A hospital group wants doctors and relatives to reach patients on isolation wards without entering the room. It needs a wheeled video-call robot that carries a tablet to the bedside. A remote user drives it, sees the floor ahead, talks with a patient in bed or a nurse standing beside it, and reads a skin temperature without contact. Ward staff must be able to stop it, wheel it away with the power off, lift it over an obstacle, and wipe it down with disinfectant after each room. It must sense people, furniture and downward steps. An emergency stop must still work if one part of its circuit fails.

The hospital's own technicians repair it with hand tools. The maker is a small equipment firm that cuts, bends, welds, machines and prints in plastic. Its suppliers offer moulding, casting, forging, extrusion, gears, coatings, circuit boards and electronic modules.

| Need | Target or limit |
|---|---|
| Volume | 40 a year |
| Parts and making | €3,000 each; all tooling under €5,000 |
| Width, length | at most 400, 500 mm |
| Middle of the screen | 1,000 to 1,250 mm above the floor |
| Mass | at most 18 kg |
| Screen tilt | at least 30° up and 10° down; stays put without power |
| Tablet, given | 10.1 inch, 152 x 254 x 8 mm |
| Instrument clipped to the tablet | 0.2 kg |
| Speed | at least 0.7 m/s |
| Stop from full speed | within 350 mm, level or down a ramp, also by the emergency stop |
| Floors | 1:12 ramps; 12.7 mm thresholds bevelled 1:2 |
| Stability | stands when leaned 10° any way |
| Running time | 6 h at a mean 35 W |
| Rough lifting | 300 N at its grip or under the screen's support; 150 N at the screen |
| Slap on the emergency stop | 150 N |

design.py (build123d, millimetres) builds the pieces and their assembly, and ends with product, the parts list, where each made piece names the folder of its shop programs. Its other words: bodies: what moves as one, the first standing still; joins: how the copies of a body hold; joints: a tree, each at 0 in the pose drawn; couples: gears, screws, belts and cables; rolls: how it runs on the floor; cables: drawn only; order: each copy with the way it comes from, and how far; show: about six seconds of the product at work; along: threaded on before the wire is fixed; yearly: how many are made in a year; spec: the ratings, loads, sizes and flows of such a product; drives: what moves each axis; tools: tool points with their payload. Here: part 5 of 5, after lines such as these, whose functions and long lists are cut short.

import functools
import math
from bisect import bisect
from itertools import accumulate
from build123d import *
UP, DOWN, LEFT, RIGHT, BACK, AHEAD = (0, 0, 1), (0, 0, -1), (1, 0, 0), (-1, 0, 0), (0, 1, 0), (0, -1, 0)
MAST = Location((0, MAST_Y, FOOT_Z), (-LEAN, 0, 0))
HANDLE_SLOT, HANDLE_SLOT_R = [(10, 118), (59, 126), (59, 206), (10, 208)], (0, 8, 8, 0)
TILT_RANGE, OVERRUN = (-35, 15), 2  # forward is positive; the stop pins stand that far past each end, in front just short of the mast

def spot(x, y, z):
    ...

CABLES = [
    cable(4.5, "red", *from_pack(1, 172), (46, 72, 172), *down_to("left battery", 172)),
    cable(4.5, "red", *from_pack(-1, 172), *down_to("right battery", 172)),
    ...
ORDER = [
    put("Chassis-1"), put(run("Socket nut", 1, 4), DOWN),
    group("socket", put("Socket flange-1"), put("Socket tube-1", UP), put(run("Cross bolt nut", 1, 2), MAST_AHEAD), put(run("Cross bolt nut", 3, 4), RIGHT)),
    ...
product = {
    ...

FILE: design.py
    # Rails: 25.6 V from two packs in parallel, each by a 5 A fuse on the power board, and the main switch on the tail; the board takes the charger (29.2 V, 3 A) by a 5 A fuse and a diode.
    #   Motor rail, 25.6 V, 7 A peak: behind the drive board's relay and a MOSFET in series. The relay closes first, without current, and the MOSFET then charges the rail with 4.5 A.
    #   The emergency stop has two channels (a yellow pair each): one contact opens the relay's coil, the other the MOSFET's gate. The controller reads both sides of each, and won't restart if one sticks.
    #   The charger's plug bridges the socket's third pin to ground, which holds the relay off: the robot can't drive while it is plugged in.
    #   5 V, 1.5 A: from the converter to the computer, and from its header to the laser scanner (orange cables; a grey one brings the scans back).
    #   USB-C supply, 20 W: from the head converter to the hub (orange cable), which passes it on to tablet, cameras and sound module.
    #   3.3 V, 1 A: from the drive board's regulator to its controller, all encoders and the small sensors.
    #   Lights, 24 V, 0.12 A at most: from the power board's 200 mA fuse and ballast resistor to the three LED strips (a green and black pair each).
    # Each wheel motor and its encoder: one black 6-core cable to a DRV8874 bridge (limit 3 A, which the controller reads) and a timer input. Tilt motor: a black pair to a DRV8871 (limit 0.5 A).
    # Braking under power: the controller holds each motor to 0.8 A, which is 42 N at the floor.
    # Stopped, flat or off: the dropped relay lays the rail on the 50 W resistor on the chassis (white wires), which brakes with 40 N at 0.8 m/s.
    #   Half a second later two more relays short the motors, and hold the robot to 0.04 m/s on a 1:12 ramp, less what the gears' friction takes.
    #   To wheel it away, the freewheel switch on the tail (black cable) opens both motors: no current flows, and nothing drags or heats.
    # Tilt encoder, three cliff sensors (analogue inputs with pull-downs: an open lead stops the drives), two sonars (timer inputs), range finder and thermometer (I2C)
    # and computer (serial): a grey cable each to the drive board. Leads with different jobs have different plugs, so that none fits a socket where it would do harm.
    # The power board's plated hole grounds deck and chassis, and a green wire from it to the earth tag grounds the mast tube.
    # The tablet is the hub's host, and the hub charges it (2 A) and gives it both cameras and the sound module (a black USB lead each), which drives the speakers.
    # The blue Ethernet cable joins hub and computer. There are no fans and no friction brakes: the motors brake the wheels, and the worm holds the head.
    "cables": CABLES,
    "order": ORDER,
    "show": [
        {"light": True, "seconds": 0.5},
        {"move": {"roll": 500}, "seconds": 2},
        {"move": {"head tilt": TILT_RANGE[1]}, "seconds": 0.8},
        {"move": {"head tilt": TILT_RANGE[0] + 5}, "seconds": 1.6},
        {"move": {"head tilt": 0, "roll": 700}, "seconds": 1.2},
    ],
    "spec": {"grams": 15000, "size": [434, 323, 1298], "volts": 25.6, "watts": 35, "run_hours": 6,
             "loads": [{"on": "Foot cap-1", "newtons": 150, "way": list(UP)},  # it is lifted by its head
                       {"on": "Neck housing-1", "newtons": 300, "way": list(UP)},  # or snatched up by its neck
                       {"on": "Lower back cover-1", "newtons": 300, "way": list(UP), "at": list((MAST * spot(0, HANDLE_SLOT[2][0] - 8, HANDLE_SLOT[2][1])).position)},  # or by its handle
                       {"on": "Emergency stop button-1", "newtons": 150, "way": list(AHEAD)}]},
}
